# Survey aeroplane airframe

**Who it's for**
Firms that build mapping drones. They need a ready fixed-wing foam airframe, electric and hand-launched, to sell with their own camera and autopilot. Their crews work alone, from fields with no runway.

**Volume**
5,000 a year.

**Targets**
- Flying mass: 2.5 kg with battery and a 290 g camera
- Cameras from 290 to 500 g, balanced without added weights
- Steady flight down to 40 km/h with the heaviest camera; dives to 80 km/h
- 4 g pull-up with the heaviest camera
- Control throw: ±15° in roll and pitch, ±20° in yaw
- Span: 1.9 m at most
- Taken apart with hand tools, no piece over 1 m
- Battery and camera changed in the field without tools
- Lands on grass or stubble with no undercarriage; the camera's view stays unscratched
- A wingtip that catches the ground must not break the wing or the body
- Lives outdoors in strong sun

**Must take these units**
- Camera: 58 × 102 × 36 mm, lens 46 mm across and 8 mm proud, looking straight down
- Battery: four-cell, 14.8 V, 150 × 48 × 36 mm, 550 g, XT60 plug
- Motor: 35 mm outrunner, 850 rpm/V, four M3 holes on a 31 mm square, 520 W; 11 × 6 inch propeller
- Autopilot: 38 × 56 × 12 mm, M3 holes on a 30.5 mm square
- Servos: 12 g class, 23 × 12 mm, 0.2 N m, three-pin plugs

**Maker**
A foam-moulding shop. It runs one grade of foam, 150 kg/m³, and can't mould it thin enough to flex.

**Design reasoning**

## What the field asks of the airframe

The foam is the hard limit. A wing of 0.39 m² with a mean thickness of about 18 mm would weigh 0.39 × 0.018 × 150 = 1.1 kg if solid, nearly half the allowed flying mass.

My mass estimate with the 290 g camera is 2.85 kg, so 3.06 kg with the 500 g one. I size for the heavier:

- **Slow flight:** at 40 km/h the air gives 76 Pa. With a lift coefficient of 1.2, 30 N needs 30 / (76 × 1.2) = 0.33 m² of wing.
- **Pull-up:** 4 × 30 N is 120 N, or 60 N a panel. Acting 370 mm out, that bends the centre with 22 N m.
- **Tail:** I allow 10 N of download.

## Where the propeller, wing and tail go

| Choice | Taken | Rejected, and why |
|---|---|---|
| Propeller | Behind the wing, on a hump | In the nose, with its shaft 65 mm above the belly line, a 140 mm blade would reach 75 mm below the belly and strike on landing |
| Tail | On top of the fin, 281 mm above the belly line | At boom height, 52 mm up, the stabiliser and its horn would drag through stubble |
| Wing build | Cored foam with carbon spars | Solid foam: 1.1 kg |
| Wing fixing | Four rubber bands | Two bolts 150 mm apart: 20 N at a wingtip puts 20 × 860 / 150 = 115 N on each bolt, into foam |

The span is 1,720 mm and the length 1,300 mm. A one-piece wing would break the 1 m limit, so there are two panels.

The stabiliser has 0.083 m² at 0.82 m behind the wing. Its tail volume is 0.083 × 0.82 / (0.39 × 0.23) = 0.76, enough for a balance point near 76 mm behind the leading edge.

## A hollow wing that still takes 4 g

Each panel is moulded open from below, with ribs, a 3.7 mm upper skin and a 3.5 mm glued cover. A 12 × 10 mm carbon spar runs to 698 mm from the centre, past the aileron servo. A 9.8 × 6 mm joiner, 360 mm long, slides into both spars.

- Joiner: 22,200 N mm / 79 mm³ = 280 MPa
- Spar, if it took the whole moment: 22,200 / 88 = 252 MPa

Both are under half the 600 MPa or so that carbon tube with lengthwise fibres takes, so the order must specify such tube. The load of the joiner's ends on the spar's 1 mm wall is still to be worked out. A 4 mm pin keeps the two panels at the same incidence.

The bands hook over anchors on two carbon dowels. Plywood plates in the trailing edge take their pull to the saddle. In a tip strike the wing is meant to slew under the bands.

## Camera below, battery above

Both heavy loads must sit forward to balance the motor and tail. The camera stands in a moulded cradle, with its lens through a plywood plate. The pane is set 7.5 mm above the belly there, and a ramp behind it rides over stubble.

The battery lies above the camera on a plywood tray, held by a tongue in the nose and one thumb screw. A 500 g camera adds 210 g at 206 mm ahead of the balance point, or 43,000 g mm. Moving the 550 g battery 80 mm aft gives back 44,000.

## Thrust and control forces

The motor stands high so that the propeller clears the boom by about 30 mm. High thrust pushes the nose down, so the plate leans 8°. This lowers the thrust line at the balance point by 168 × tan 8° = 24 mm. The line still passes above the centre of mass, so the elevator's power to hold the nose up at launch speed must be worked out.

The motor gives 9.55 / 850 = 0.0112 N m per ampere, so 0.38 N m at 35 A, less some 1.5 A of no-load current. I expect 22 N of thrust against 30 N of weight.

The elevator is the hardest surface to move. In an 80 km/h dive, at 302 Pa and a hinge coefficient of 0.4, it needs 302 × 0.456 × 0.044² × 0.4 = 0.11 N m. The horn's pin is 22 mm below the hinge and the servo arm is 14 mm long, so 0.2 N m at the servo becomes 0.32 N m.

A moulded foam hinge is beyond the shop. Each surface is hinged by two strips of tape, one over the outside of the hinge and one folded down into the gap, stuck back to back so that neither direction of swing peels them.

## A tail that comes off

The boom is a 20 × 18 mm carbon tube. At the clamp, 580 mm from the tail's load, it sees 5,800 N mm / 270 mm³ = 21 MPa. A keyed cup at the front stops it turning, and a two-screw clamp grips it at the pod's tail.

A carbon post runs up through the fin, so the stabiliser's download reaches the boom without relying on the fin's foam.

## Materials and tools at 5,000 a year

| Pieces | Material | Process | What it asks of the shape |
|---|---|---|---|
| Pod halves, hatch, canopy, wing panels, fin halves, stabiliser, covers, control surfaces | Foam | Moulded | Draft, and hollows open to one side |
| Band anchors, edge guards, boom stop, fin collar, post tee, tail saddle, turn button and base | ASA, for sunlight | Injection moulded | Thin, even walls; drafted bores |
| Boom clamp | PA6-GF30 | Injection moulded | Slit, with heels that meet before the ring is overstrained |
| Horns | PA6 | Injection moulded | Flat blade |
| Motor plate, shelf, tray, ribs and other plates | Plywood, 2 to 4 mm | Laser cut | Flat outlines |
| Pushrods | Stainless spring steel 301 | Bent, thread rolled | One Z-bend |

Both ailerons are the same piece from one mould. Bought parts include the carbon tubes, bands, tape, clevises, magnets, fasteners and all the electrics.

## Leads and cooling

The battery feeds a power module and then a 60 A speed controller, both on the cabin's left wall. Two nose inlets bring in air, which leaves through an opening in the stern below the motor. The three motor leads run up inside the hump and through the motor plate.

Four sockets under the wing take the servo leads. The tail leads run inside the boom. The aileron leads and the elevator servo's own lead have slack, so that wing and stabiliser can be lifted before they are unplugged.

There is no fuse, because one would cut the controls along with the motor. Pulling the battery plug is the only full isolation.

## Building it and opening it

1. Plates, clamp and receiver go into the right pod half. The controller and power module go into the left, which closes over them.
2. Dowels, anchors and motor follow.
3. The fin is built on the boom, with the rudder servo and both leads laid in before the second half closes.
4. The boom is clamped and the stabiliser screwed on.
5. Autopilot, camera and battery tray go in from above.
6. The wing panels are joined, plugged in and banded down. Propeller and hatch come last.

In the field, the crew turns the button, lifts the hatch, pulls the battery plug, undoes the thumb screw and draws out the tray. The camera then lifts straight up, and its shutter plug is pulled off.

## Check against the brief

- **Mass 2.5 kg:** missed. Estimated at 2.85 kg, 14% over. Dense foam is the cause; a lighter grade would be the cure, but the maker runs only this one. So before release, and before any mould is ordered, the buyer must say: may it fly at 2.85 kg, or should another shop mould it in lighter foam, with balance, stiffness and dents to be tested afresh? The model still has the dense foam.
- **Cameras of 290 to 500 g:** balance met by the battery's travel. For 500 g the battery overhangs the tray's end by 30 mm and its straps must move, so its hold there is to be tested. One under 280 g needs weights in the nose.
- **40 km/h:** to be tested. The calculated stall is 37 km/h with the heaviest camera, a thin margin that the excess mass has eaten into. If it fails, mass must come off or the wing must grow.
- **4 g:** to be tested. The tubes have a factor of two in bending, but the spar's wall at the joiner and the bands' grip must be proved. The bands must pull harder than the body's share of the 120 N, or more be fitted.
- **80 km/h dive:** servo torque is enough; flutter is to be tested.
- **Throws:** met, ±20° for ailerons and elevator, ±25° for the rudder, within the hinges' 30° bevel. The 20° asked in yaw turns the servo arm asin(23 × sin 20° / 14) = 34°, of the usual 45°.
- **Span:** met, 1.72 m of the 1.9 m allowed.
- **Apart with hand tools, pieces under 1 m:** met. The bands come off by hand, and the boom's clamp needs a screwdriver and a small spanner. The longest is 890 mm, a wing panel with its pin, once the joiner is drawn out.
- **Battery and camera without tools:** met with the 290 g camera. With the battery set aft for a heavier one, drawing it out past the rear edge of the hatch's opening is to be tested.
- **520 W at 14.8 V:** met on rating, at 35 A through a 60 A controller; its cooling is to be tested.
- **Given units:** met, each has its own seat or hole pattern. The camera's cradle is 59 × 104 mm, the battery's recess 50 mm wide and the servo pockets 23.4 mm long; motor and autopilot plates are drilled 31 and 30.5 mm square.
- **Hand launch, belly landing, clear pane, tip strike:** to be tested. The propeller turns behind the thrower's hand, so the autopilot must be set to start the motor only after release.
- **Strong sun:** to be tested. The horns and boom clamp need UV-stabilised PA6, not yet specified, and the rubber bands, which sunlight cracks, need a set interval for renewal.
- **5,000 a year:** no piece is shaped by hand; moulding and gluing times are to be tested.

design.py (build123d, millimetres) builds the pieces and their assembly, and ends with product, the parts list, where each made piece names the folder of its shop programs. Its other words: bodies: what moves as one, the first standing still; joins: how the copies of a body hold; joints: a tree, each at 0 in the pose drawn; holds_by: the pair that keeps a setting, or hand, or load; loops: pins that close a linkage; cables: drawn only; order: each copy with the way it comes from, and how far; show: about six seconds of the product at work; in_place: wound, tied or threaded where it sits; yearly: how many are made in a year; spec: the ratings, loads, sizes and flows of such a product; turn: leaves its place by turning; drives: what moves each axis; tools: tool points with their payload; balances: it walks, flies, swims or balances. Part 1 of 3:

FILE: design.py
"""A hand-launched EPO foam camera aeroplane with pusher motor, carbon boom and T-tail.

x runs along the span to the left wing, y aft from the wing's leading edge, z up from the belly.
"""

import math
from bisect import bisect
from functools import cache
from itertools import accumulate
from typing import NamedTuple

from build123d import *


FOAM_DRAFT = 2
GLUE = 0.1  # room for glue round what is let into the foam
SEAM = 1.2  # the groove that shows round hatch and canopy
PLY = 3

WING_SKIN, UPPER_SKIN, TAIL_SKIN, POD_SKIN, WEB, LAND = 3.5, 3.7, 3.1, 5, 3.6, 4

# Pod: y, half width, belly, back, height of the widest line, fullness above and below it, waist
POD_ROWS = [
    (-294, 2, 63, 67, 65, 2.5, 2.5, 0),
    (-290, 15, 50, 84, 67, 2.5, 2.6, 0),
    (-278, 27, 37, 105, 71, 2.5, 2.8, 0),
    (-250, 41, 26, 132, 77, 2.5, 3.1, 0),
    (-200, 54, 14, 164, 84, 2.6, 3.3, 0),
    (-130, 61, 4, 192, 91, 2.7, 3.4, 0),
    (-45, 64, 0, 213, 96, 3.1, 3.4, 0),
    (40, 63, 1, 226, 94, 4.6, 3.4, 0),
    (130, 58, 11, 233, 86, 7, 3.3, 0.05),
    (210, 50, 21, 240, 72, 10, 3, 0.3),
    (250, 43, 26, 254, 62, 12, 2.7, 0.5),
    (290, 31, 30, 255, 54, 13, 2.5, 0.6),
]
POD_WALL = 12  # round the nose, along the belly and where the hand grips for the launch
HUMP_FRONT, HUMP_REAR, POD_TAIL = 213, 250, 282
PYLON_EDGE = [(253, 170, 30), (254, 130, 40), (263, 98, 30)]  # y, z, and its sweep forward at the sides
CABIN = [(-248, 0), (-248, 56), (-262, 56), (-262, 92), (-243, 101), (-243, 190), (-42, 190), (-42, 178), (22, 178), (30, 198), (176, 198), (196, 172), (196, 89), (180, 89), (180, 0)]
WING_BAY = (34, 166, 27)  # from y, to y, half width
AIR_DUCT = [(186, 104), (226, 104), (240, 130), (240, 217), (224, 217), (224, 174), (186, 174)]
DUCT_HALF = 15
OUTLET = (126, 158, 7)  # from z, to z, half width
INLET_AT, INLET_SIZE, INLET_THROAT, INLET_FLARE = (-218, 72), (18, 9), 44, 16
POD_CELLS = [(-36, 24, 124, 174), (28, 170, 124, 207), (150, 240, 88, 176), (191, 251, 32, 83), (160, 203, 150, 207), (217, 230, 212, 260)]  # from y, to y, from z, to z
DECK_CELLS = [(-33, -10, 170, 197, 36), (13, 40, 170, 205, 36), (223, 238, 170, 202, 27)]  # the same, and their half width
PEGS = [(-282, 70), (-200, 20), (25, 7), (130, 17), (-14, 207), (262, 79), (211, 203)]
PEG_D, PEG_HIGH = 8, 5

# Hatch, canopy and turn button
SILL_FRONT, SILL_SLOPE, HATCH_REAR = (-243, 110), 0.17, -40
DECK_FRONT, CANOPY_REAR = (-224, 137), -64
FRONT_RAKE = 30  # of the front seams, above the level
SPIGOT = [(32.5, -236), (41, -205), (48, -150), (51, -90), (52, -51)]  # half outline under the hatch, which sits in a rebate of the sill
SPIGOT_DEEP, SPIGOT_PLAY, SPIGOT_DRAFT = 6, 0.4, 3
HATCH_ROOM, HATCH_DECK = [(32, -203), (40, -150), (44, -56)], 9  # the hollow in its underside, and the foam left above it
HATCH_BUFFER = (60, 16, 190)  # wide, high, z: the pad behind it that stops it aft
HATCH_LAND = [(37, -240), (48, -205), (55.5, -150), (59.5, -49.5)]  # what bears on the sill
CANOPY_LAND = [(26, -220), (39, -185), (46, -135), (49, -73)]  # what bears on the deck
TONGUE, TONGUE_Y = (20, 46), -231
CANOPY_ROOM, CANOPY_WALL = [(22, -186), (31, -145), (30, -89)], 11
MAGNET, MAGNET_Y = (8, 2), (-196, -80)
CANOPY_PEG = (38, -100)
GRIP_Y, GRIP_LONG, GRIP_X = -133, 40, (48.5, 51.5)
NOTCH_AT, NOTCH_TILT, NOTCH_SIZE = (-227, 145), 33, (10, 32)
DECK_HOLE_Y = -104  # for the lead of a video camera under the canopy
BUTTON_AT, BUTTON_TILT = (0, -32, 214.5), 11
BUTTON, BUTTON_HEEL = (22, 33, 2.5), 6
PIVOT_D, PIVOT_BOSS, PIVOT_DEEP, PIVOT_FOOT = 5, 7, 10, (24, 9, 1.8)
PIVOT_SCREW, FRICTION_CORD, FRICTION_SQUEEZED = (2.2, 6.5), 1.5, 1.1
DETENT_AT, DETENT = 21, (5, 0.7, 55)  # a pip under the button: diameter, height, flank; it drops in a dimple at shut and at open

# Wing: x, leading edge, trailing edge, rise of the flat underside
WING_AT = (0, 0, 216)
RIB = 2
WING_ROWS = [(RIB, 0, 244, 0), (480, 0, 244, 0), (770, 31, 256, 6.5)]
TIP_ROWS = [WING_ROWS[-1], (789, 37, 257, 7), (806, 53, 258, 7.5), (821, 81, 259, 8.5), (835, 125, 260, 9.5), (848, 183, 260, 10.5), (860, 244, 260, 11.5)]
WING_PLAN = [*WING_ROWS, *TIP_ROWS[1:3]]  # as far out as the cover reaches
EDGE = 3  # trailing edges
WING_SLOPE = 0.19  # of the flat rear third of the upper side
GUARD_AT, GUARD = (55, 225), (18, 2, 6.6)  # under the bands at the trailing edge
CENTRE_CUT = [(-1, 212), (45, 212), (46, GUARD_AT[1]), (66, GUARD_AT[1]), (140, 245), (140, 260), (-1, 260)]
BAND_PLATE = [(22, 187), (72, 187), (72, GUARD_AT[1]), (46, GUARD_AT[1]), (46, 212), (22, 212)]  # carries the bands' pull from the guard to the saddle
FAIRING_ROWS = [(120, 18, 17), (150, 24, 20), (180, 33, 21), (220, 44, 25)]  # y, half width, top
FAIRING_BASE = 5
SPAR_D, SPAR_BORE, SPAR_LONG, SPAR_AT = 12, 10, 696, (70, 15)  # high enough to run straight on into the rising outer panel
JOINER_D, JOINER_BORE, JOINER_LONG = 10, 6, 360  # thick-walled, nearly as strong as the spars
JOINER_PLAY, JOINER_END_PLAY = 0.2, 0.4
WING_RIBS = (5, 80, 175, 275, 375, 480, 586, 636, 700, 754, 802)
CELL_NOSE, CELL_TAIL, OUTER_WEB = 14, [(0, 200), (375, 200), (480, 187), (810, 200)], 104
SERVO_BAY, SERVO_BAY_REAR = 586, 158
ROOT_SLOTS, ROOT_SLOT = ((38, 36), (118, 64)), (11, 13)  # y and length; height and z
PIN_D, PIN_LONG, PIN_AT = 4, 60, (176, WING_SKIN + 2)  # incidence pin
LEAD_Y, LEAD_Z, LEAD_WAY, LEAD_EXIT = 130, 7.5, 9, 18  # wide enough for the servo's plug
AILERON_X, AILERON_LONG, AILERON_CHORD = 625, 278, 48

# Bands and their pegs
DOWEL_D, DOWEL_BORE = 6, 4
FRONT_DOWEL, REAR_DOWEL = (50, 2, 192), (45, 216, 190)  # x of the anchor's seat, y, z
ANCHOR_FLANGE, ANCHOR_SPOOL, ANCHOR_CAP = (13, 2), (9, 13), (13, 2.4)  # diameter, length
ANCHOR_PLATE, ANCHOR_PLATE_NOSE = (92, 18, 2), 11  # the plywood strip under each front anchor
CHEEK_Z, CHEEK_Y, CHEEK_RAMP, CHEEK_WALL = 182.5, (-11, 85), (16, 40), 6  # the flat in the pod's shoulder on which that strip lies
BAND_D, BAND_STATIONS = 2.4, (1.5, 6, 16, 34, 60, 88, 115, 140, 165, 190, 212, 222)

# Boom and its socket in the pod
BOOM_Z, BOOM_D, BOOM_BORE, BOOM_FRONT, BOOM_REAR = 52, 20, 18, 184, 900
BOOM_WINDOW_Y, BOOM_WINDOW_D, GROMMET = 812, 11, (9, 6.5, 12)  # bore, from z, to z
SOCKET_WALL, SOCKET_FLANGE = 2, 32
STOP_LONG, STOP_KEY, STOP_LUG, KEY_LEAD_IN = 12, (2, 8), (3, 15), 2.5  # keys for the boom; width and reach of the lug that clocks the stop in the former
CLAMP_IN, CLAMP_OUT, CLAMP_LAND, CLAMP_SLIT, CLAMP_SCREWS = 22, 20, 16, 2, (6, 14)
CLAMP_WALL, EAR_AT, EAR_THICK, EAR_HEEL, HEEL_GAP = 3.5, 16, 4.4, (20, 22.5), 1.4  # the ears meet at their heels before the ring is overstrained
FORMER, FORMER_FOOT = (56, 46), 20

# Fin, from the boom's axis at the collar: z, leading edge, half thickness
FIN_AT = (0, 712, BOOM_Z)
FIN_ROWS = [(4, 4, 19), (16, 10, 17.5), (28, 26, 14), (42, 39, 11.5), (64, 53, 11), (108, 78, 11), (148, 99, 10), (186, 116, 9.5), (213, 121, 9.5)]
FOOT_ROWS = [(0, 17, 17), (22, 21, 21.5), (50, 22, 23), (90, 20.5, 21.5), (153, 17, 18.5), (188, 14.8, 17), (218, 7, 15)]  # y, half width, half height
RUDDER_Y, RUDDER_THICK, TAIL_SLOPE = 220, 11, 0.085
RUDDER_OUTLINE = [(16, 0), (25, 32), (211, 46), (211, 0)]  # z, chord
RUDDER_HORN_Z, RUDDER_TAPE = 100, (28, 208)
POST_D, POST_BORE, POST_Y = 5, 3, 176
FIN_DUCT = [(93, 5), (107, 5), (110, 38), (126, 64), (142, 70), (142, 78), (127, 78), (128, 120), (160, 188), (160, 203), (152, 203), (152, 190), (119, 122), (117, 70), (97, 42)]
FIN_CELLS = [
    [(36, 25), (110, 22), (170, 17), (170, 62), (62, 62)],
    [(64, 66), (130, 66), (130, 116), (93, 116)],
    [(95, 120), (170, 120), (170, 204), (131, 204)],
    [(182, 18), (215, 18), (215, 112), (182, 112)],
    [(182, 115), (215, 115), (215, 204), (182, 204)],
]  # y, z
FOOT_CELLS = [(17, 62, 16.8, 18.2), (62, 110, 18, 15.8), (114, 159, 15.6, 13.2)]  # from y, to y, and their radii
COLLAR_LONG, COLLAR_NOSE, COLLAR_SPIGOT, COLLAR_HOLLOW, FITTING_WALL = 18, 12, 12, 10, 1.7
TEE_LONG, TEE_UP, TEE_DOWN = 24, 18, 22
SADDLE_HIGH, SADDLE_FLARE = 8, (10, 4)
SADDLE_SCREWS, SADDLE_LEAD, SADDLE_INSERT = (137, 197), 156, (4, 4)  # hole and length of the M3 heat-set inserts
FIN_SOCKET_Z = 210  # where the elevator's plug seats

# Stabiliser, from its leading edge: x, leading edge, trailing edge, half thickness
STAB_AT = (0, 820, 281)
STAB_CHORD, ELEVATOR_CHORD, ELEVATOR_LONG = 186, 44, 456
STAB_ROWS = [(0, 2, STAB_CHORD, 8.5), (232, 46, STAB_CHORD, 7)]
STAB_TIP_ROWS = [STAB_ROWS[-1], (244, 56, STAB_CHORD, 6.5), (254, 76, STAB_CHORD, 5.5), (262, 110, STAB_CHORD - 1, 4), (266, 160, STAB_CHORD - 3, 2)]
BULLET_ROWS = [(-1, 4, 2), (3, 12, 6.5), (16, 20, 11), (45, 23, 13.5), (85, 20, 12), (122, 10, 4)]  # y, half width, half height
STAB_SEAT = -8
STAB_SPAR_D, STAB_SPAR_BORE, STAB_SPAR_LONG, STAB_SPAR_Y = 4, 3, 300, 104
STAB_RIBS, STAB_SHELL, STAB_CELL_NOSE = (27, 67, 146, 222), 224, 11
STAB_SCREW_SEAT, STAB_WASHER, STAB_SPACER_D = 6, (9, 3.2, 0.8), 5
STAB_GROOVE = [(-6, -8), (6, -8), (6, 3), (25, 14), (25, 22), (19, 22), (-6, 12)]  # from the plug to the servo
STAB_WELL, STAB_WELL_DOME = (36, 38, 80, 4.3), 9  # wide, from y, to y, half height: room for the slack of the servo's lead
ELEVATOR_HORN_X = 56

# Servos and linkages
SERVO_BODY, SERVO_CAP, SERVO_LUGS = (22, 23, 12), 4, (2, 32)  # a 12 g servo of the 23 x 12 class
ARM, ARM_THICK, ARM_STAND = 14, 2, 4
HINGE_GAP, BEVEL, END_GAP, TAPE, TAPE_LEG = 1, 30, 1.5, (19, 0.2), 9
HORN_Y, HORN_HOLE, HORN_BLADE, HORN_BASE, HORN_TONGUE = 17, (-14, -12), 1.8, (7, 16, 1.4), (11, 4)
WIRE, WIRE_BEND, Z_STEP, Z_TAIL, LINK = 1.4, 2.1, 6.4, 6, 68
ROD_THREAD, CLEVIS_GRIP = (1.6, 10), 6
CLEVIS_WIDE, CLEVIS_HIGH, CLEVIS_FORK, CLEVIS_LONG, CLEVIS_BARREL = 5, 4.6, 7, 20, 3.8
CLEVIS_PIN, CLEVIS_TAP = 1.6, 9

# Motor and propeller
MOTOR_Y, MOTOR_Z, THRUST_ANGLE = 243.5, 223, 8  # the thrust line dips forward, toward the centre of mass
MOTOR_PLATE, PLATE_CORNER, MOTOR_HOLES = (56, 44, 4), 12, 31  # the cross mount of a 35 mm outrunner: M3 on a 44 circle
MOTOR_D, MOTOR_LONG, MOUNT_THICK, SHAFT_D = 35, 42, 2, 5
PROP_SEAT, PROP_HUB, PROP_D, PROP_PITCH = 50, (20, 10), 279, 152
BLADE_ROWS = [(7, 10, 6), (22, 16, 5), (45, 24, 3.6), (75, 25, 2.8), (105, 20, 2), (128, 13, 1.4), (PROP_D / 2, 5, 0.9)]  # radius, chord, thickness
T_NUT = (9, 0.8, 4, 3)  # flange diameter and thickness, barrel diameter and length

# Cabin
FLOOR_AT, FLOOR_TILT = (0, -261, 51), 7  # the battery's floor is a tray that slopes down over the camera into the nose
FLOOR_LONG, FLOOR_TONGUE, FLOOR_EAR, FLOOR_PLAY = 203, (32, 12), 42, 0.3
BEARER, FLOOR_SCREW_X = (112, 16), -34
BATTERY, BATTERY_PAD = (48, 150, 36), (36, 150, 2)
# The battery goes 80 aft for a camera of 500 g; one under 280 g is made up with stick-on weights in the nose, under the tray
BATTERY_TRIM = 3  # aft of its foremost place, to balance at 75.6 behind the leading edge
STRAP, STRAP_AT = (16, 1.5), (46, 104)
CAMERA_PLATE_Z, CAMERA_PLATE, CAMERA_Y = 19, [(29, -166), (36, -130), (36, -88)], -130
CAMERA, LENS, CAMERA_PLAY, CAMERA_PAD = (58, 102, 36), (46, 8), 0.5, (30, 20)
CRADLE = (20, 14, 36)  # moulded corners round the camera: from x, along each side, up to z
PANE, PANE_TOP, WINDOW_RAMP = (55, 1.5), 13, (40, 36, 7)  # the ramp behind the window rides over stubble: wide, long, from z
CAMERA_PLUG, CAMERA_PLUG_TONGUE, CAMERA_PLUG_AT = (10, 14, 6), (6.9, 5, 1.9), (-8, 24)  # micro-USB B
SHELF_Z, SHELF = 116, [(57, -10), (56, 60), (53, 106)]
PILOT, PILOT_Y, PILOT_HOLES = (38, 56, 12), 66, 30.5  # the 30.5 mm flight-controller pattern
PORT, PORT_DEEP, PORT_Y, PORT_PITCH = (9, 4, 7), 4, (-22, -14, -6, 2, 10), 1.25  # six-pin JST GH: power, GNSS, receiver; free for telemetry and airspeed
GPS, GPS_AT = (28, 28, 10), (-30, 8)
WALL_X, WALL_PAD = 47, [(-171, 68), (-68, 68), (-68, 122), (-134, 122), (-171, 105)]  # a flat on each side of the battery, in the air from the inlets
RECEIVER, RECEIVER_AT = (22, 34, 10), (-148, 90)
XT60, PLUG_GRIP = (16, 16, 8), 0.04
MODULE, MODULE_AT = (16, 26, 10), (-101, 112.5)  # between its two XT60 sockets
CONTROLLER, CONTROLLER_AT = (32, 70, 14), (-133, 87)
BULLET, BULLET_PIN, BULLET_PITCH = (5, 14), (3.5, 8), 8
SOCKET, SOCKET_DEEP = (4, 10.5, 18), 10
SOCKET_PLATE, SOCKET_PLATE_AT, SOCKET_PITCH = (92, 18), (148, 180), 12  # just under the wing: ailerons outside, elevator and rudder inside
PLUG, PLUG_PITCH, PLUG_PIN, PLUG_COUNT, PLUG_KEY = (2.5, 7.8, 14), 2.54, 0.8, 8, 0.9  # three-pin servo plugs on a 2.54 mm header, keyed by two chamfers

ON_FLOOR = (Align.CENTER, Align.CENTER, Align.MIN)
HANGING = (Align.CENTER, Align.CENTER, Align.MAX)


def tan(degrees):
    return math.tan(math.radians(degrees))


def both_sides(half):
    """A closed outline from its half at +x."""
    return [*half, *((-x, y) for x, y in reversed(half))]


def box_points(u0, u1, v0, v1):
    return [(u0, v0), (u1, v0), (u1, v1), (u0, v1)]


def prism(plane, points, depth, draft=0, radius=0):
    """An outline on a plane, drawn out along its normal with draft."""
    corners = [Vector(p) for p in points]
    if sum(a.cross(b).Z for a, b in zip(corners, corners[1:] + corners[:1])) < 0:
        corners.reverse()
    face = Face(Wire.make_polygon(corners))
    if radius:
        face = face.fillet_2d(radius, face.vertices())
    way = Vector(0, 0, depth)
    return plane.location * (Solid.extrude_taper(face, way, draft) if draft else Solid.extrude(face, way))


def plug(plane, diameter, depth, draft=FOAM_DRAFT):
    """A round peg or pocket with draft."""
    return Solid.make_cone(diameter / 2, diameter / 2 - depth * tan(draft), depth, plane)


def cells(skin, plane, outlines, wall):
    """Hollows drawn out from a plane with draft, that end one wall short of the skin and a little more at its nose."""
    inner = skin.translate(plane.z_dir * -wall + Vector(0, 1.2, 0))
    return [inner.intersect(prism(plane, outline, 40, FOAM_DRAFT, 3))[0] for outline in outlines]


def along_line(points, x):
    """The second value at x, on straight lines through the points."""
    (x0, y0, *_), (x1, y1, *_) = next((a, b) for a, b in zip(points, points[1:]) if x <= b[0])
    return y0 + (y1 - y0) * (x - x0) / (x1 - x0)


def across(x, y, z, way=1):
    return Plane((x, y, z), x_dir=(0, 1, 0), z_dir=(way, 0, 0))


def along(y, z):
    return Plane((0, y, z), x_dir=(1, 0, 0), z_dir=(0, 1, 0))


def eased(rows, count):
    """Rows at even steps, on curves through the given ones that never overshoot."""
    steps = [math.hypot(b[0] - a[0], max(abs(v - u) for u, v in zip(a[1:4], b[1:4]))) for a, b in zip(rows, rows[1:])]
    rates = [[(v - u) / h for u, v in zip(a, b)] for a, b, h in zip(rows, rows[1:], steps)]
    slopes = [rates[0], *([2 * p * q / (p + q) if p * q > 0 else 0 for p, q in zip(a, b)] for a, b in zip(rates, rates[1:])), rates[-1]]
    out = []
    for i in range(count):
        s, k = i * sum(steps) / (count - 1), 0
        while k < len(steps) - 1 and s > steps[k]:
            s, k = s - steps[k], k + 1
        t, h = s / steps[k], steps[k]
        out.append([(1 + 2 * t) * (1 - t) ** 2 * a + t * (1 - t) ** 2 * h * p + t * t * (3 - 2 * t) * b + t * t * (t - 1) * h * q for a, b, p, q in zip(rows[k], rows[k + 1], slopes[k], slopes[k + 1])])
    return out


# ---------------------------------------------------------------- skins


def pod_section(y, half, belly, back, mid, above, below, waist, count=22):
    fine = []
    for k in range(601):
        z = belly + (back - belly) * (1 - math.cos(k * math.pi / 600)) / 2
        t, full = (min((z - mid) / (back - mid), 1), above) if z > mid else (min((mid - z) / (mid - belly), 1), below)
        pinch = waist * math.sin(math.pi * min(t / 0.85, 1)) ** 2 if z > mid else 0
        fine.append(Vector(half * (1 - t**full) ** 0.4 * (1 - pinch) if 0 < k < 600 else 0, y, z))
    run = [0, *accumulate((b - a).length for a, b in zip(fine, fine[1:]))]
    spots = [(bisect(run, s := run[-1] * k / count) - 1, s) for k in range(1, count)]
    side = [fine[i] + (fine[i + 1] - fine[i]) * ((s - run[i]) / (run[i + 1] - run[i])) for i, s in spots]
    ring = [fine[0], *side, fine[-1], *(Vector(-p.X, y, p.Z) for p in reversed(side))]
    ring = ring[-count // 3 :] + ring[: -count // 3]
    return Wire([Edge.make_spline(ring, periodic=True, parameters=list(range(len(ring) + 1)))])


@cache
def pod_skin():
    return Solid.make_loft([pod_section(*row) for row in eased(POD_ROWS, 44)])


@cache
def pod_inside(side, belly_wall, last, at_waist=0):
    """The room within walls of the given thickness, as far aft as the last row."""
    rows = [(y, half - side - at_waist * rest[-1], belly + belly_wall, back - side, *rest) for y, half, belly, back, *rest in POD_ROWS[2:last]]
    return Solid.make_loft([pod_section(*row, count=14) for row in eased(rows, 18)])


@cache
def pod_stern():
    """All behind the motor face, the rounded edge of the pylon and the tail face."""
    wires = []
    for x in (-60, 0, 60):
        top, bottom = Vector(x, HUMP_REAR, 198), Vector(x, POD_TAIL, 70)
        edge = Edge.make_spline([top, *((x, y - sweep * bool(x), z) for y, z, sweep in PYLON_EDGE), bottom], parameters=list(range(5)))
        wires.append(Wire([edge, *Wire.make_polygon([bottom, (x, 320, bottom.Z), (x, 320, top.Z), top], close=False).edges()]))
    upper = prism(Plane.YZ.offset(-60), box_points(HUMP_REAR, 320, 198, 270), 120)
    lower = prism(Plane.YZ.offset(-60), box_points(POD_TAIL, 320, 0, 70), 120)
    return [Solid.make_loft(wires), upper, lower]


def sloping(front, y, drop=0):
    """The plane of the hatch's sill or the canopy's deck, with its origin at y."""
    return Plane((0, y, front[1] + (y - front[0]) * SILL_SLOPE - drop), x_dir=(1, 0, 0), z_dir=(0, -SILL_SLOPE, 1))


def lid_room(front, rear, inset=0):
    """The side view of the opening for hatch or canopy, drawn across the pod; inset gives the lid's own."""
    y, z, rear = front[0] + inset, front[1] + inset * (1 + SILL_SLOPE), rear - inset
    foot = z + (rear - y) * SILL_SLOPE
    corners = [(y - 50, z + 50 * tan(FRONT_RAKE)), (y, z), (rear - 8, foot - 8 * SILL_SLOPE), (rear, foot + 8), (rear + 80 * tan(FOAM_DRAFT), foot + 88), (y - 50, foot + 88)]
    return prism(Plane.YZ.offset(-90), corners, 180)


def lid_pad(front, half, top, deep, draft):
    """A pad under a lid, from top above its seat down to deep below it."""
    stretch = math.hypot(1, SILL_SLOPE)
    plane = Plane(sloping(front, 0).offset(top).location * Rot(180, 0, 0))
    return prism(plane, [(x, -y * stretch) for x, y in both_sides(half)], top + deep / stretch, draft, 5)


BUTTON_PLANE = Plane(BUTTON_AT, x_dir=(1, 0, 0), z_dir=(0, -tan(BUTTON_TILT), 1))


def button_seat():
    return plug(BUTTON_PLANE, 60, 12, -10)


def detent(way, grow=0):
    """The button's pip, or its dimple, toward the nose (-1) or the wing (1), in the button's own frame."""
    diameter, high, flank = DETENT
    return plug(Plane((0, way * DETENT_AT, 0.5), z_dir=(0, 0, -1)), diameter + tan(flank) + 2 * grow, high + 0.5 + grow, flank)


def wing_nose(chord):
    return EDGE / 2 + 0.027 * chord


def wing_chin(x, front, rear, rise):
    """From the flat underside up to the nose."""
    nose = wing_nose(rear - front)
    return Edge.make_bezier(*((x, front + share * (rear - front), rise + z) for share, z in ((0.18, 0), (0.06, 0), (0, nose / 4), (0, nose))))


def wing_section(x, front, rear, rise):
    """A flat-bottomed cambered section, 11% thick."""
    chord = rear - front
    at = lambda share, z: Vector(x, front + share * chord, rise + z)
    nose, knee = wing_nose(chord), EDGE + 0.32 * chord * WING_SLOPE
    upper = Edge.make_bezier(at(0, nose), at(0, nose + 1 + 0.038 * chord), at(0.17, EDGE + 0.116 * chord), at(0.43, knee + 0.25 * chord * WING_SLOPE), at(0.68, knee))
    lower = wing_chin(x, front, rear, rise)
    return Wire([upper, *Wire.make_polygon([at(0.68, knee), at(1, EDGE), at(1, 0), lower @ 0], close=False).edges(), lower])


@cache
def wing_skin():
    panel = Solid.make_loft([wing_section(*row) for row in WING_ROWS], ruled=True)
    return panel.fuse(Solid.make_loft([wing_section(*row) for row in eased(TIP_ROWS, 16)]))


@cache
def wing_fairing():
    """The rise of the wing's centre into the motor hump."""
    wires = []
    for y, half, top in FAIRING_ROWS:
        left, right = Vector(half, y, FAIRING_BASE), Vector(-half, y, FAIRING_BASE)
        lift = Vector(0, 0, (top - FAIRING_BASE) * 4 / 3)
        wires.append(Wire([Edge.make_bezier(left, left * 0.92 + right * 0.08 + lift, right * 0.92 + left * 0.08 + lift, right), Edge.make_line(right, left)]))
    return Solid.make_loft(wires)


def tail_section(plane, front, knee, rear, half, rear_half, slope=TAIL_SLOPE):
    """A symmetric section along the plane's y, flat from the knee aft."""
    run, knee_half = knee - front, rear_half + (rear - knee) * slope
    heel = knee_half + 0.35 * run * slope
    crown = (half - 0.06 * knee_half - 0.25 * heel - 0.25 * 0.75 * half) / 0.375
    side = [(0, front), (0.75 * half, front), (crown, front + 0.28 * run), (heel, knee - 0.35 * run), (knee_half, knee)]
    curves = [Edge.make_bezier(*(Vector(way * u, v) for u, v in side[::way])) for way in (1, -1)]
    flats = Wire.make_polygon([(knee_half, knee), (rear_half, rear), (-rear_half, rear), (-knee_half, knee)], close=False).edges()
    return plane.location * Wire([curves[0], *flats, curves[1]])


FIN_REAR, FIN_TOP = RUDDER_Y - HINGE_GAP / 2, FIN_ROWS[-1][0]


def fin_section(z, front, half, grow=0):
    return tail_section(Plane.XY.offset(z), front - grow, RUDDER_Y - 14, FIN_REAR + grow, half + grow, RUDDER_THICK / 2 + HINGE_GAP / 2 * TAIL_SLOPE + grow)


def fairing(rows, count):
    """A body of elliptic sections along y, their seam turned to the upper side."""
    wires = []
    for y, half, high in eased(rows, count):
        ring = [(half * math.sin(k * math.pi / 8 + 0.2), y, high * math.cos(k * math.pi / 8 + 0.2)) for k in range(16)]
        wires.append(Wire([Edge.make_spline(ring, periodic=True, parameters=list(range(17)))]))
    return Solid.make_loft(wires)


@cache
def fin_skin():
    return Solid.make_loft([fin_section(*row) for row in eased(FIN_ROWS, 18)]).fuse(fairing(FOOT_ROWS, 14))


def stab_section(x, front, rear, half):
    slope = TAIL_SLOPE * min((half - EDGE / 2) / (STAB_ROWS[-1][3] - EDGE / 2), 1)
    knee = rear - min(ELEVATOR_CHORD + 12, 0.42 * (rear - front))
    return tail_section(Plane((x, 0, 0), x_dir=(0, 0, -1), z_dir=(1, 0, 0)), front, knee, rear, half, EDGE / 2, slope)


@cache
def stab_skin():
    root, end = STAB_ROWS
    middle = Solid.make_loft([stab_section(-end[0], *end[1:]), stab_section(*root), stab_section(*end)], ruled=True)
    tip = Solid.make_loft([stab_section(*row) for row in STAB_TIP_ROWS])
    return middle.fuse(tip, tip.mirror(Plane.YZ), fairing(BULLET_ROWS, 16))


# ---------------------------------------------------------------- the four controls


class Control(NamedTuple):
    """A control surface with its servo. The frame's x is the hinge line, y points aft, and the horn hangs toward -z."""

    datum: tuple
    frame: Plane
    hand: int  # the servo's case lies toward -x (1) or +x (-1)
    thick: float  # at the hinge
    top: float  # slopes of the taped side and of the horn's side
    bottom: float
    servo_z: float
    lean: float = tan(FOAM_DRAFT)  # of the fixed side's rear face

    @property
    def place(self):
        return Pos(self.datum) * self.frame.location

    @property
    def horn(self):
        return Pos(0, HORN_Y, HORN_Y * self.bottom - self.thick) * Rot(math.degrees(math.atan(self.bottom)), 0, 0)

    @property
    def pin(self):
        return (self.horn * Pos(0, *HORN_HOLE)).position

    @property
    def eye(self):
        z = self.servo_z - ARM
        return Vector(0, self.pin.Y - math.sqrt(LINK**2 - (self.pin.Z - z) ** 2), z)

    @property
    def axle(self):
        return Pos(-self.hand * Z_STEP / 2, self.eye.Y, self.servo_z)

    @property
    def servo(self):
        return self.axle * Rot(0, 90 - 90 * self.hand, 0)

    @property
    def arm(self):
        return self.axle * Rot(0, 0, 90 - 90 * self.hand)

    @property
    def rod(self):
        rise = math.degrees(math.asin((self.pin.Z - self.eye.Z) / LINK))
        return Pos(self.eye) * Rot(rise, 0, 0) * Rot(0, 90 - 90 * self.hand, 0)

    @property
    def tape(self):
        return Rot(-math.degrees(math.atan(self.top)), 0, 0)


def aileron_control(side):
    (x0, _, y0, z0), (x1, _, y1, z1) = WING_ROWS[1:]
    span, thick = Vector(x1 - x0, side * (y1 - y0), side * (z1 - z0)), EDGE + AILERON_CHORD * WING_SLOPE
    edge = Plane(Vector(side * x0, y0, z0) + span * (side * (AILERON_X - x0) / (x1 - x0)), x_dir=span, z_dir=span.cross(Vector(0, 1, 0)))
    frame = Plane(edge.from_local_coords((0, -AILERON_CHORD, thick)), x_dir=edge.x_dir, z_dir=edge.z_dir)
    return Control(WING_AT, frame, side, thick, WING_SLOPE, 0, SERVO_BODY[2] / 2 - thick)


LEFT, RIGHT = aileron_control(1), aileron_control(-1)
ELEVATOR_THICK = EDGE + 2 * ELEVATOR_CHORD * TAIL_SLOPE
ELEVATOR = Control(STAB_AT, Plane((ELEVATOR_HORN_X, STAB_CHORD - ELEVATOR_CHORD, ELEVATOR_THICK / 2)), 1, ELEVATOR_THICK, TAIL_SLOPE, TAIL_SLOPE, -8.5)
RUDDER = Control(FIN_AT, Plane((RUDDER_THICK / 2, RUDDER_Y, RUDDER_HORN_Z), x_dir=(0, 0, -1), z_dir=(1, 0, 0)), -1, RUDDER_THICK, TAIL_SLOPE, TAIL_SLOPE, -10.5, 0)
CONTROLS = {"left aileron": LEFT, "right aileron": RIGHT, "elevator": ELEVATOR, "rudder": RUDDER}

SERVO_TOP = -ARM_STAND - SERVO_CAP
SERVO_FOOT = SERVO_TOP - SERVO_BODY[0]
SERVO_REAR = SERVO_BODY[2] / 2
SERVO_FRONT = SERVO_REAR - SERVO_BODY[1]
SERVO_LUG_X = SERVO_TOP - 5


def servo_pocket(control, extra=0):
    """Room for the case, its lugs and the swing of the arm."""
    ear, swing, room = (SERVO_LUGS[1] - SERVO_BODY[1]) / 2, 13, 0.2 + extra
    lug = (SERVO_LUG_X - SERVO_LUGS[0] - 1 - room, SERVO_LUG_X + 1 + room)
    half = lambda y, way: [(SERVO_FOOT - room, y + way * room), (lug[0], y + way * room), (lug[0], y + way * (ear + room)), (lug[1], y + way * (ear + room)), (lug[1], y + way * room), (SERVO_TOP + 2 - extra, y + way * room)]
    rear, front = half(SERVO_REAR, 1), half(SERVO_FRONT, -1)
    arm = [(rear[-1][0], swing + extra), (6 + extra, swing + extra), (6 + extra, SERVO_FRONT - room)]
    outline = [(control.hand * x, -y) for x, y in rear + arm + front[-2::-1]]
    floor = Plane((0, 0, SERVO_BODY[2] / 2 + extra), x_dir=(1, 0, 0), z_dir=(0, 0, -1))
    return control.frame.location * control.axle * prism(floor, outline, 18, -FOAM_DRAFT)


def surface_gap(control, x0, x1):
    """The cut-out for a control surface, with the fixed side's draft."""
    return control.frame.location * prism(Plane((0, 0, 3), x_dir=(1, 0, 0), z_dir=(0, 0, -1)), box_points(x0 - END_GAP, x1 + END_GAP, -70, HINGE_GAP / 2 - 3 * tan(FOAM_DRAFT)), 20, -FOAM_DRAFT)


def surface_section(control, chord):
    """A wedge, bevelled under the hinge so that it can swing toward the horn."""
    front = HINGE_GAP / 2
    heel = front + tan(BEVEL) * control.thick / (1 + tan(BEVEL) * control.bottom)
    return [(front, -front * control.top), (chord, -chord * control.top), (chord, chord * control.bottom - control.thick), (heel, heel * control.bottom - control.thick)]


def horn_slot(control):
    long, deep = HORN_TONGUE
    return control.horn * prism(Plane.XY.offset(-1), box_points(-HORN_BLADE / 2 - 0.3, HORN_BLADE / 2 + 0.3, -long / 2 - 0.8, long / 2 + 0.8), deep + 1 + GLUE, 1)


def make_aileron():
    with BuildPart() as part:
        with BuildSketch(Plane.YZ):
            Polygon(*surface_section(LEFT, AILERON_CHORD)[::-1], align=None)
        extrude(amount=AILERON_LONG / 2, both=True)
        add(horn_slot(LEFT), mode=Mode.SUBTRACT)
    return part.part


def make_elevator():
    with BuildPart() as part:
        with BuildSketch(Plane.YZ.offset(-ELEVATOR_HORN_X)):
            Polygon(*surface_section(ELEVATOR, ELEVATOR_CHORD)[::-1], align=None)
        extrude(amount=ELEVATOR_LONG / 2, both=True)
        add(horn_slot(ELEVATOR), mode=Mode.SUBTRACT)
    return part.part


def make_rudder():
    with BuildPart() as part:
        with BuildSketch(Plane.YZ):
            Polygon(*surface_section(RUDDER, RUDDER_OUTLINE[2][1])[::-1], align=None)
        extrude(amount=FIN_TOP, both=True)
        add(prism(Plane.XY.offset(-20), [(RUDDER_HORN_Z - z, chord) for z, chord in RUDDER_OUTLINE], 30), mode=Mode.INTERSECT)
        add(horn_slot(RUDDER), mode=Mode.SUBTRACT)
    return part.part


def make_tape(control, long):
    """One strip over the top and one down both faces of the fold, stuck back to back across the gap: neither way peels it."""
    (wide, thick), gap = TAPE, HINGE_GAP / 2
    on_top = lambda y, lift=0: Vector(y, lift - y * control.top)
    nose, *_, heel = map(Vector, surface_section(control, wide))
    bevel, fixed, inward = nose + (heel - nose).normalized() * TAPE_LEG, Vector(-gap - TAPE_LEG * control.lean, -TAPE_LEG), Vector(thick, 0)
    fold = [nose, bevel, bevel - inward, on_top(gap - thick / 2, -thick), on_top(thick - gap, -thick), fixed + inward, fixed, on_top(-gap)]
    with BuildPart() as part:
        with BuildSketch(Plane.YZ):
            Polygon(*[on_top(-wide / 2), on_top(-wide / 2, thick), on_top(wide / 2, thick), on_top(wide / 2), *fold][::-1], align=None)
        extrude(amount=long / 2, both=True)
    return part.part


def make_horn():
    y, z = HORN_HOLE
    long, deep = HORN_TONGUE
    with BuildPart() as part:
        with BuildSketch(Plane.YZ):
            Polygon((-long / 2, deep), (-long / 2, -HORN_BASE[2]), (y - 1.7, z + 1.7), (y + 1.1, z - 2.1), (long / 2, -HORN_BASE[2] - 1), (long / 2, deep), align=None)
            with Locations(HORN_HOLE):
                Circle(2.5)
                Circle(CLEVIS_PIN / 2 + 0.1, mode=Mode.SUBTRACT)
            # the glue keys itself through the tongue
            with Locations((-long / 4, deep / 2), (long / 4, deep / 2)):
                Circle(0.8, mode=Mode.SUBTRACT)
        extrude(amount=HORN_BLADE / 2, both=True)
        Box(*HORN_BASE, align=HANGING)
    return part.part


def make_clevis():
    """Its pin is one with a cheek; the cheeks spread by a thumbnail and snap shut through the horn."""
    with BuildPart() as part:
        with BuildSketch(Plane.YZ):
            with Locations((-(CLEVIS_FORK + 2) / 2, 0)):
                Rectangle(CLEVIS_FORK + 2, CLEVIS_HIGH)
            Circle(CLEVIS_HIGH / 2)
        extrude(amount=CLEVIS_WIDE / 2, both=True)
        with BuildSketch(Plane.XZ.offset(CLEVIS_LONG)):
            Circle(CLEVIS_BARREL / 2)
        extrude(amount=-(CLEVIS_LONG - CLEVIS_FORK - 1))
        Box(HORN_BLADE + 0.4, 2 * CLEVIS_FORK, 2 * CLEVIS_HIGH, mode=Mode.SUBTRACT)
        Cylinder(CLEVIS_PIN / 2, CLEVIS_WIDE, rotation=(0, 90, 0))
        add(Solid.make_cylinder(ROD_THREAD[0] / 2, CLEVIS_TAP, along(-CLEVIS_LONG, 0)), mode=Mode.SUBTRACT)
    return part.part


ROD_LONG = LINK - CLEVIS_LONG + CLEVIS_GRIP


def make_pushrod():
    """The clevis is screwed along it to trim the surface; once its pin is in the horn, neither can turn."""
    with BuildPart() as part:
        with BuildLine() as path:
            FilletPolyline((0, ROD_LONG), (0, 0), (-Z_STEP, 0), (-Z_STEP, -Z_TAIL), radius=WIRE_BEND)
        with BuildSketch(Plane.XZ.offset(-ROD_LONG)):
            Circle(WIRE / 2)
        sweep(path=path.line)
        with BuildSketch(Plane.XZ.offset(-ROD_LONG)):
            Circle(ROD_THREAD[0] / 2)
        extrude(amount=ROD_THREAD[1])
    return part.part


def make_servo_case():
    middle = (SERVO_FRONT + SERVO_REAR) / 2
    with BuildPart() as part:
        with Locations(((SERVO_TOP + SERVO_FOOT) / 2, middle, 0)):
            Box(*SERVO_BODY)
        fillet(part.edges().filter_by(Axis.X), 1)
        with Locations((SERVO_LUG_X - SERVO_LUGS[0] / 2, middle, 0)):
            Box(*SERVO_LUGS, SERVO_BODY[2])
        with Locations(*((SERVO_LUG_X, middle + y, 0) for y in (-14, 14))):
            Cylinder(1, 6, rotation=(0, 90, 0), mode=Mode.SUBTRACT)
        with BuildSketch(Plane.YZ.offset(SERVO_TOP)):
            Circle(5.7)
            with Locations((-6, 0)):
                Circle(2.8)
        extrude(amount=SERVO_CAP)
        with BuildSketch(Plane.YZ.offset(-ARM_STAND)):
            Circle(2.4)
        extrude(amount=-6, mode=Mode.SUBTRACT)
    return part.part


def make_servo_output():
    with BuildPart() as part:
        with BuildSketch(Plane.YZ):
            Polygon((-3, 0), (-2.2, -ARM), (2.2, -ARM), (3, 0), align=None)
            with Locations((0, -ARM)):
                Circle(2.3)
            with Locations((0, -ARM), (0, 3.5 - ARM), (0, 7 - ARM)):
                Circle(WIRE / 2 + 0.1, mode=Mode.SUBTRACT)
        extrude(amount=ARM_THICK / 2, both=True)
        with BuildSketch(Plane.YZ.offset(ARM_THICK / 2)):
            Circle(3.5)
        extrude(amount=-(ARM_STAND + ARM_THICK / 2 - 0.2))
        with BuildSketch(Plane.YZ):
            Circle(2.35)
        extrude(amount=-(ARM_STAND + 5.9))
    return part.part


# ---------------------------------------------------------------- wing


def slot_for_rod(y, z, diameter, x0, x1, open_to=-12):
    """A channel from below, round at its top."""
    r = diameter / 2 + GLUE
    spread = r + (z - open_to) * tan(FOAM_DRAFT)
    corners = [(x0, y - r, z), (x0, y - spread, open_to), (x0, y + spread, open_to), (x0, y + r, z)]
    outline = Wire([*Wire.make_polygon(corners, close=False).edges(), Edge.make_three_point_arc(corners[-1], (x0, y, z + r), corners[0])])
    return Solid.extrude(Face(outline), (x1 - x0, 0, 0))


def under_wing(lift):
    """All below the underside of a panel, raised by lift."""
    wires = []
    for x, front, rear, rise in ((-40, *WING_ROWS[0][1:]), *WING_PLAN[1:]):
        chin = wing_chin(x, front, rear, rise + lift)
        corners = [chin @ 1, (x, -60, (chin @ 1).Z), (x, -60, -40), (x, 320, -40), (x, 320, rise + lift), chin @ 0]
        wires.append(Wire([chin, *Wire.make_polygon(corners, close=False).edges()]))
    return Solid.make_loft(wires, ruled=True)


def cover_room(gap):
    """The recess for the lower skin, which closes the spar's channel and the cells."""
    end, kink, margin = WING_RIBS[-1] + LAND - WEB / 2 + gap, WING_ROWS[1][0], LAND + gap
    front = [(x, along_line(WING_PLAN, x) + CELL_NOSE - margin) for x in (-5, kink, WING_RIBS[-2], end)]
    step = WING_RIBS[1] + WEB / 2 - margin
    rear = [(x, along_line(CELL_TAIL, x) + margin) for x in (end, kink, CELL_TAIL[1][0], step)]
    notch = [(x, BAND_PLATE[0][1] - LAND + gap) for x in (step, -5)]
    return prism(Plane.XY.offset(-3), front + rear + notch, 24, FOAM_DRAFT).intersect(under_wing(WING_SKIN))[0]


def wing_cells():
    """Two rows, before and behind the spar; the servo and the incidence pin keep solid foam round them."""
    outlines = []
    for left, right in zip(WING_RIBS, WING_RIBS[1:]):
        x0, x1 = left + WEB / 2, right - WEB / 2
        web, half = (SPAR_AT[0], SPAR_D / 2 + WEB) if left < SPAR_LONG else (OUTER_WEB, WEB / 2)
        start = SERVO_BAY_REAR if left == SERVO_BAY else web + half
        tail = (lambda x: PIN_AT[0] - 2 * PIN_D) if left < PIN_LONG / 2 else (lambda x: along_line(CELL_TAIL, x))
        outlines.append([*((x, along_line(WING_PLAN, x) + CELL_NOSE) for x in (x0, x1)), (x1, web - half), (x0, web - half)])
        outlines.append([(x0, start), (x1, start), (x1, tail(x1)), (x0, tail(x0))])
        if left == SERVO_BAY:
            outlines.append(box_points(x0, x1, web + half, OUTER_WEB + LAND))
    return cells(wing_skin(), Plane.XY.offset(-1), outlines, UPPER_SKIN)


def lead_way():
    """Notches in the ribs, from the servo's foot to the root; the lead is laid in them before the cover goes on."""
    end = (LEFT.frame.location * LEFT.servo * Pos(SERVO_FOOT + 2, 0, 0)).position.X
    return slot_for_rod(LEAD_Y, LEAD_Z + 1, LEAD_WAY, LEAD_EXIT, end)


def band_plate_room():
    (x0, y0), (x1, _), (_, y1), *_ = BAND_PLATE
    return prism(Plane.XY.offset(-1), box_points(x0 - 2 * GLUE, x1 + 2 * GLUE, y0 - 2 * GLUE, y1 + 5), PLY + 1, FOAM_DRAFT)


def cover_holes():
    return [servo_pocket(LEFT), plug(Plane((LEAD_EXIT, LEAD_Y, -3)), LEAD_WAY + 5, 10)]


@cache
def wing_hollows():
    """All that is moulded into a panel from below."""
    return [
        surface_gap(LEFT, -AILERON_LONG / 2, AILERON_LONG / 2),
        cover_room(GLUE),
        slot_for_rod(*SPAR_AT, SPAR_D, -5, RIB + SPAR_LONG + GLUE),
        slot_for_rod(*PIN_AT, PIN_D, -5, PIN_LONG / 2 + 1),
        servo_pocket(LEFT),
        lead_way(),
        band_plate_room(),
        *wing_cells(),
    ]


@cache
def wing_panel():
    with BuildPart() as part:
        add(wing_skin())
        add(wing_fairing().split(Plane.YZ.offset(RIB)))
        add(prism(Plane.XY.offset(-5), CENTRE_CUT, 40), mode=Mode.SUBTRACT)
        for hollow in wing_hollows():
            add(hollow, mode=Mode.SUBTRACT)
    return part.part


def make_left_wing():
    return wing_panel()


def make_right_wing():
    with BuildPart() as part:
        add(wing_panel().mirror(Plane.YZ))
    return part.part


@cache
def make_left_wing_cover():
    with BuildPart() as part:
        add(cover_room(0))
        add(wing_skin(), mode=Mode.INTERSECT)
        add(cover_holes(), mode=Mode.SUBTRACT)
    return part.part


def make_right_wing_cover():
    with BuildPart() as part:
        add(make_left_wing_cover().mirror(Plane.YZ))
    return part.part


def make_root_rib():
    """Lies flat: x along the chord, y up."""
    root = Face(wing_section(*WING_ROWS[0]))
    rise = wing_fairing().split(Plane.YZ.offset(RIB)).faces().filter_by(Plane.YZ)[0]
    with BuildPart() as part:
        with BuildSketch():
            add([Plane.YZ.offset(RIB).to_local_coords(face if face.normal_at().X > 0 else -face) for face in (root, rise)])
            with Locations((CENTRE_CUT[0][1], 0)):
                Rectangle(60, 80, align=(Align.MIN, Align.CENTER), mode=Mode.SUBTRACT)
            with Locations(SPAR_AT):
                Circle(JOINER_D / 2 + 0.1, mode=Mode.SUBTRACT)
            with Locations(PIN_AT):
                Circle(PIN_D / 2 + 0.15, mode=Mode.SUBTRACT)
            for y, long in ROOT_SLOTS:
                with Locations((y, ROOT_SLOT[1])):
                    SlotOverall(long, ROOT_SLOT[0], mode=Mode.SUBTRACT)
        extrude(amount=RIB)
    return part.part


def make_spar_stop():
    """Glued inside the spar, it keeps the sliding joiner centred"""
    with BuildPart() as part:
        with BuildSketch():
            Circle(SPAR_BORE / 2 - GLUE / 2)
        extrude(amount=PLY)
    return part.part


def make_band_plate():
    """Let into the underside; turned over for the right panel."""
    with BuildPart() as part:
        with BuildSketch():
            Polygon(*BAND_PLATE, align=None)
        extrude(amount=PLY)
    return part.part


def make_edge_guard():
    """Lies on its glued face: x along the span."""
    long, thick, high = GUARD
    with BuildPart() as part:
        Box(long, high, thick, align=ON_FLOOR)
        fillet(part.edges().filter_by(Axis.X).group_by(Axis.Z)[-1], 1.2)
    return part.part


def make_tube(diameter, bore, long):
    with BuildPart() as part:
        with BuildSketch():
            Circle(diameter / 2)
            if bore:
                Circle(bore / 2, mode=Mode.SUBTRACT)
        extrude(amount=long / 2, both=True)
    return part.part


# ---------------------------------------------------------------- bands

ANCHOR_LONG = ANCHOR_FLANGE[1] + ANCHOR_SPOOL[1] + ANCHOR_CAP[1]


def make_band_anchor():
    (flange, lip), (spool, long), (cap, _) = ANCHOR_FLANGE, ANCHOR_SPOOL, ANCHOR_CAP
    bore, neck = DOWEL_D / 2 + 0.05, lip + long
    with BuildPart() as part:
        with BuildSketch(Plane.XZ) as section:
            with BuildLine():
                Polyline((0, neck + 0.7), (bore - 0.02, neck + 0.7), (bore + 0.13, 0.5), (bore + 0.6, 0), (flange / 2, 0), (flange / 2, lip - 0.4), (spool / 2, lip), (spool / 2, neck), (cap / 2, neck + 0.2), (cap / 2, neck + 1.2))
                TangentArc((0, ANCHOR_LONG), (cap / 2, neck + 1.2), tangent=(1, 0))
                Line((0, ANCHOR_LONG), (0, neck + 0.7))
            make_face()
            fillet([corner for corner in section.vertices() if abs(corner.X - spool / 2) < 0.01], 0.4)
            fillet([corner for corner in section.vertices() if abs(corner.X - bore) < 0.05], 0.4)
        revolve(axis=Axis.Z)
    return part.part


def make_dowel(seat):
    """It runs to the bottom of both its anchors."""
    return make_tube(DOWEL_D, DOWEL_BORE, dowel_long(seat))


def dowel_long(seat):
    return 2 * (seat[0] + ANCHOR_FLANGE[1] + ANCHOR_SPOOL[1])


def make_anchor_plate():
    long, high, thick = ANCHOR_PLATE
    with BuildPart() as part:
        with BuildSketch():
            with Locations((long / 2 - ANCHOR_PLATE_NOSE, 0)):
                SlotOverall(long, high)
            Circle(DOWEL_D / 2 + GLUE, mode=Mode.SUBTRACT)
        extrude(amount=thick)
    return part.part


@cache
def wing_crest(x, y):
    """Height of the wing's upper side."""
    line = Axis((max(abs(x), RIB + 1), y, 0), (0, 0, 1))
    return WING_AT[2] + max(p.Z for skin in (wing_skin(), wing_fairing()) for p, _ in skin.find_intersection_points(line))


def cord(ring, radius):
    """A round cord through a closed ring of points, lofted from point to point."""
    ways = [((b - a).normalized() * (c - b).length + (c - b).normalized() * (b - a).length).normalized() for a, b, c in zip(ring[-1:] + ring, ring, ring[1:] + ring)]
    faces = []
    for a, b, u, v in zip(ring, ring[1:] + ring, ways, ways[1:] + ways):
        leg = Edge.make_bezier(a, a + u * ((b - a).length / 3), b - v * ((b - a).length / 3), b)
        faces += Shell.make_loft([Wire.make_circle(radius, Plane(leg @ t, x_dir=(leg % t).cross(Vector(1, 0, 0)), z_dir=leg % t)) for t in (0, 1 / 3, 2 / 3, 1)]).faces()
    return Solid(Shell(faces))


def make_band(front_x, rear_x, over=0):
    """One stretched ring, hooked under two anchors, its strands side by side on the wing. over: its rise across another band."""
    r, pitch = BAND_D / 2, BAND_D / 2 + 0.1
    eye, rear_y, floor = ANCHOR_SPOOL[0] / 2 + r, GUARD_AT[1] + GUARD[1], WING_AT[2]
    skew = math.hypot(1, (rear_x - front_x) / rear_y)

    def hook(x, dowel, way, start, turn):
        return [Vector(x + way * pitch * (k / 2 - 1), dowel[1], dowel[2]) + Vector(0, eye, 0).rotate(Axis.X, start - k * turn / 4) for k in range(5)]

    def strand(side):
        points = [Vector(front_x + side * pitch, -r, floor + 8)]
        for y in BAND_STATIONS:
            x = front_x + (rear_x - front_x) * max(y - 6, 0) / (BAND_STATIONS[-1] - 6) + side * pitch * (skew if 6 < y < BAND_STATIONS[-1] else 1)
            normal = Vector(0, wing_crest(x, y - 0.5) - wing_crest(x, y + 0.5), 1).normalized()
            points.append(Vector(x, y, wing_crest(x, y) + over * max(1 - ((y - 115) / 70) ** 2, 0)) + normal * r)
        return points + [Vector(rear_x + side * pitch, rear_y + y, floor + z) for y, z in ((0.3, 7.1), (r + 0.1, 4.5), (r, 0))]

    with BuildPart() as part:
        add(cord(strand(-1) + hook(rear_x, REAR_DOWEL, 1, -14, 200) + strand(1)[::-1] + hook(front_x, FRONT_DOWEL, -1, 14, 198), r))
    return part.part

def band_x(dowel, row):
    return dowel[0] + ANCHOR_FLANGE[1] + 3.5 + 6 * row


# ---------------------------------------------------------------- pod

SOCKET_R = BOOM_D / 2 + SOCKET_WALL
MOTOR_PLANE = Plane((0, MOTOR_Y, MOTOR_Z), x_dir=(1, 0, 0), z_dir=(0, 1, tan(THRUST_ANGLE)))
FLOOR_PLANE = Plane(FLOOR_AT, x_dir=(1, 0, 0), z_dir=(0, -tan(FLOOR_TILT), 1))
BEARER_AT = FLOOR_LONG - BEARER[1] / 2
CAMERA_Z, CAMERA_FRONT, CAMERA_REAR = CAMERA_PLATE_Z + PLY, CAMERA_Y - CAMERA[1] / 2, CAMERA_Y + CAMERA[1] / 2


def plate_slot(half, z):
    """The slot of a level plywood plate."""
    outline = [(-2, half[0][1] - GLUE), (half[0][0] + GLUE, half[0][1] - GLUE), *((x + GLUE, y) for x, y in half[1:-1]), (half[-1][0] + GLUE, half[-1][1] + GLUE), (-2, half[-1][1] + GLUE)]
    return prism(Plane.XY.offset(z), outline, PLY + GLUE)


def side_pocket(outline, depth, radius=3):
    """A hollow in a pod half, from the joint face outward."""
    return prism(Plane.YZ.offset(-1), outline, depth + 1, FOAM_DRAFT, radius)


def side_pad(outline, x):
    """Foam that is left standing inside a pod half, from x out to its wall."""
    return prism(Plane.YZ.offset(x), outline, 40, -FOAM_DRAFT)


def cheek(grow=0):
    """The flat in the shoulder under the wing, which runs out in a ramp at each end."""
    x, (front, rear), (out, run) = FRONT_DOWEL[0] - ANCHOR_PLATE[2] - grow, CHEEK_Y, CHEEK_RAMP
    front, rear = front - grow / 4, rear + grow / 4
    outline = [(x, front), (x + out, front - run), (80, front - run), (80, rear + run), (x + out, rear + run), (x, rear)]
    return prism(Plane.XY.offset(CHEEK_Z - grow), outline, 45)


@cache
def pod_pads():
    inner, long, top = CRADLE
    y, z = SOCKET_PLATE_AT
    return [
        side_pad(WALL_PAD, WALL_X),
        *(side_pad(box_points(end - way * long, end + way * 6, 5, top), inner) for end, way in ((CAMERA_FRONT, -1), (CAMERA_REAR, 1))),
        side_pad(box_points(CAMERA_PLATE[0][1] - 3, CAMERA_PLATE[-1][1] - 3, 5, CAMERA_PLATE_Z + 0.5), -2),
        side_pad(box_points(y - SOCKET_PLATE[1] / 2 - 4, y + SOCKET_PLATE[1] / 2 + 4, z - 6, z + PLY + 4), SOCKET_PLATE[0] / 2 - 7),
        cheek(CHEEK_WALL),
    ]


@cache
def pod_hollows():
    """All that is moulded into a pod half from its joint face."""
    thin = pod_inside(POD_SKIN, POD_SKIN + 2, -1, 12)
    rooms = [pod_inside(POD_WALL, POD_WALL, -2).intersect(prism(Plane.YZ.offset(-1), CABIN, 70))[0], *(thin.intersect(side_pocket(box_points(*cell), 70, 6))[0] for cell in POD_CELLS)]
    plate_wide, plate_high, plate_thick = MOTOR_PLATE
    nut = MOTOR_HOLES / 2 + T_NUT[0] / 2 + 0.5
    tongue = sloping(SILL_FRONT, TONGUE_Y, SPIGOT_DEEP)
    rebate = [(x + SPIGOT_PLAY + 2 * tan(SPIGOT_DRAFT), y + way * SPIGOT_PLAY) for (x, y), way in zip(SPIGOT, (-1.5, 0, 0, 0, 1.5))]
    (socket_y, socket_z), (ramp_wide, ramp_long, ramp_z), ramp_y = SOCKET_PLATE_AT, WINDOW_RAMP, CAMERA_Y + PANE[0] / 2
    return [
        *(max(room.cut(*pod_pads()).solids(), key=lambda solid: solid.volume) for room in rooms),
        *(side_pocket(box_points(*cell), half, 6) for *cell, half in DECK_CELLS),
        side_pocket(box_points(*WING_BAY[:2], 180, 230), WING_BAY[2], 6),
        side_pocket(AIR_DUCT, DUCT_HALF),
        side_pocket(box_points(220, 275, *OUTLET[:2]), OUTLET[2]),
        prism(Plane.YZ.offset(WALL_X - 12), WALL_PAD, 12),
        # the rebate for the hatch's spigot, and the slot whose end stops its tongue
        lid_pad(SILL_FRONT, rebate, 2, SPIGOT_DEEP + SPIGOT_PLAY, SPIGOT_DRAFT),
        prism(tongue.offset(GLUE), box_points(-2, TONGUE[0] / 2 + 1, -TONGUE[1] / 2 - SPIGOT_PLAY, 0), -9),
        # room for the battery's nose, the slot for its floor's tongue, and the bearer under the floor's rear end
        prism(FLOOR_PLANE, box_points(-2, BATTERY[0] / 2 + 1, -2, 50), PLY + BATTERY_PAD[2] + BATTERY[2] + 2),
        prism(FLOOR_PLANE, box_points(-2, FLOOR_TONGUE[0] / 2 + FLOOR_PLAY, -FLOOR_TONGUE[1] - 1, 0), PLY + FLOOR_PLAY),
        prism(FLOOR_PLANE.offset(-PLY), box_points(-2, BEARER[0] / 2 + GLUE, FLOOR_LONG - BEARER[1] - GLUE, FLOOR_LONG + GLUE), PLY + GLUE),
        # the camera's cradle, the bore for its lens, the seat of the pane and the ramp behind it
        prism(Plane.XY.offset(CAMERA_Z - 1), box_points(-2, CAMERA[0] / 2 + CAMERA_PLAY, CAMERA_FRONT - 2 * CAMERA_PLAY, CAMERA_REAR + 2 * CAMERA_PLAY), CAMERA[2]),
        Solid.make_cylinder(LENS[0] / 2 + 1, CAMERA_Z, Plane((0, CAMERA_Y, 0))),
        plug(Plane((0, CAMERA_Y, PANE_TOP), z_dir=(0, 0, -1)), PANE[0] + 0.4, PANE_TOP + 2, -10),
        side_pocket([(CAMERA_Y, -3), (ramp_y + ramp_long, -3), (ramp_y + ramp_long, 0), (ramp_y, ramp_z), (CAMERA_Y, ramp_z)], ramp_wide / 2, 0),
        plate_slot(SHELF, SHELF_Z),
        plate_slot(CAMERA_PLATE, CAMERA_PLATE_Z),
        plate_slot([(SOCKET_PLATE[0] / 2, socket_y + way * SOCKET_PLATE[1] / 2) for way in (-1, 1)], socket_z),
        # motor plate, its nuts, and the motor's recess
        prism(MOTOR_PLANE.offset(-plate_thick - GLUE), box_points(-plate_wide / 2 - GLUE, plate_wide / 2 + GLUE, -plate_high / 2 - GLUE, plate_high / 2 + GLUE), plate_thick + GLUE, radius=PLATE_CORNER),
        prism(MOTOR_PLANE.offset(-plate_thick - 3.5), box_points(-nut, nut, -nut, nut), 22, radius=5),
        # boom, its former, stop and clamp
        Solid.make_cylinder(BOOM_D / 2 + 0.3, POD_TAIL - BOOM_FRONT + 16, along(BOOM_FRONT - 14, BOOM_Z)),
        prism(along(BOOM_FRONT, BOOM_Z), box_points(-2, FORMER[0] / 2 + GLUE, -FORMER[1] + FORMER_FOOT - GLUE, FORMER_FOOT + GLUE), PLY + GLUE),
        Solid.make_cylinder(SOCKET_FLANGE / 2 + 1, 15, along(BOOM_FRONT - 14, BOOM_Z)),
        Solid.make_cylinder(SOCKET_R + GLUE, STOP_LONG + 1, along(BOOM_FRONT, BOOM_Z)),
        Solid.make_cylinder(SOCKET_R + 0.2 + GLUE, CLAMP_IN + 2, along(POD_TAIL - CLAMP_IN + 1, BOOM_Z)),
        Solid.make_cylinder(SOCKET_FLANGE / 2 + GLUE, SOCKET_WALL + 1, along(POD_TAIL - CLAMP_IN - 1, BOOM_Z)),
        # base of the turn button, and the dimple that holds it open
        BUTTON_PLANE.location * detent(1, GLUE),
        Solid.make_cylinder(PIVOT_BOSS / 2 + GLUE, PIVOT_DEEP + 2, BUTTON_PLANE.offset(-PIVOT_DEEP)),
        prism(BUTTON_PLANE.offset(-PIVOT_DEEP - GLUE), box_points(-2, PIVOT_FOOT[0] / 2 + GLUE, -PIVOT_BOSS / 2 - GLUE, PIVOT_FOOT[1] - PIVOT_BOSS / 2 + GLUE), PIVOT_FOOT[2] + GLUE),
    ]
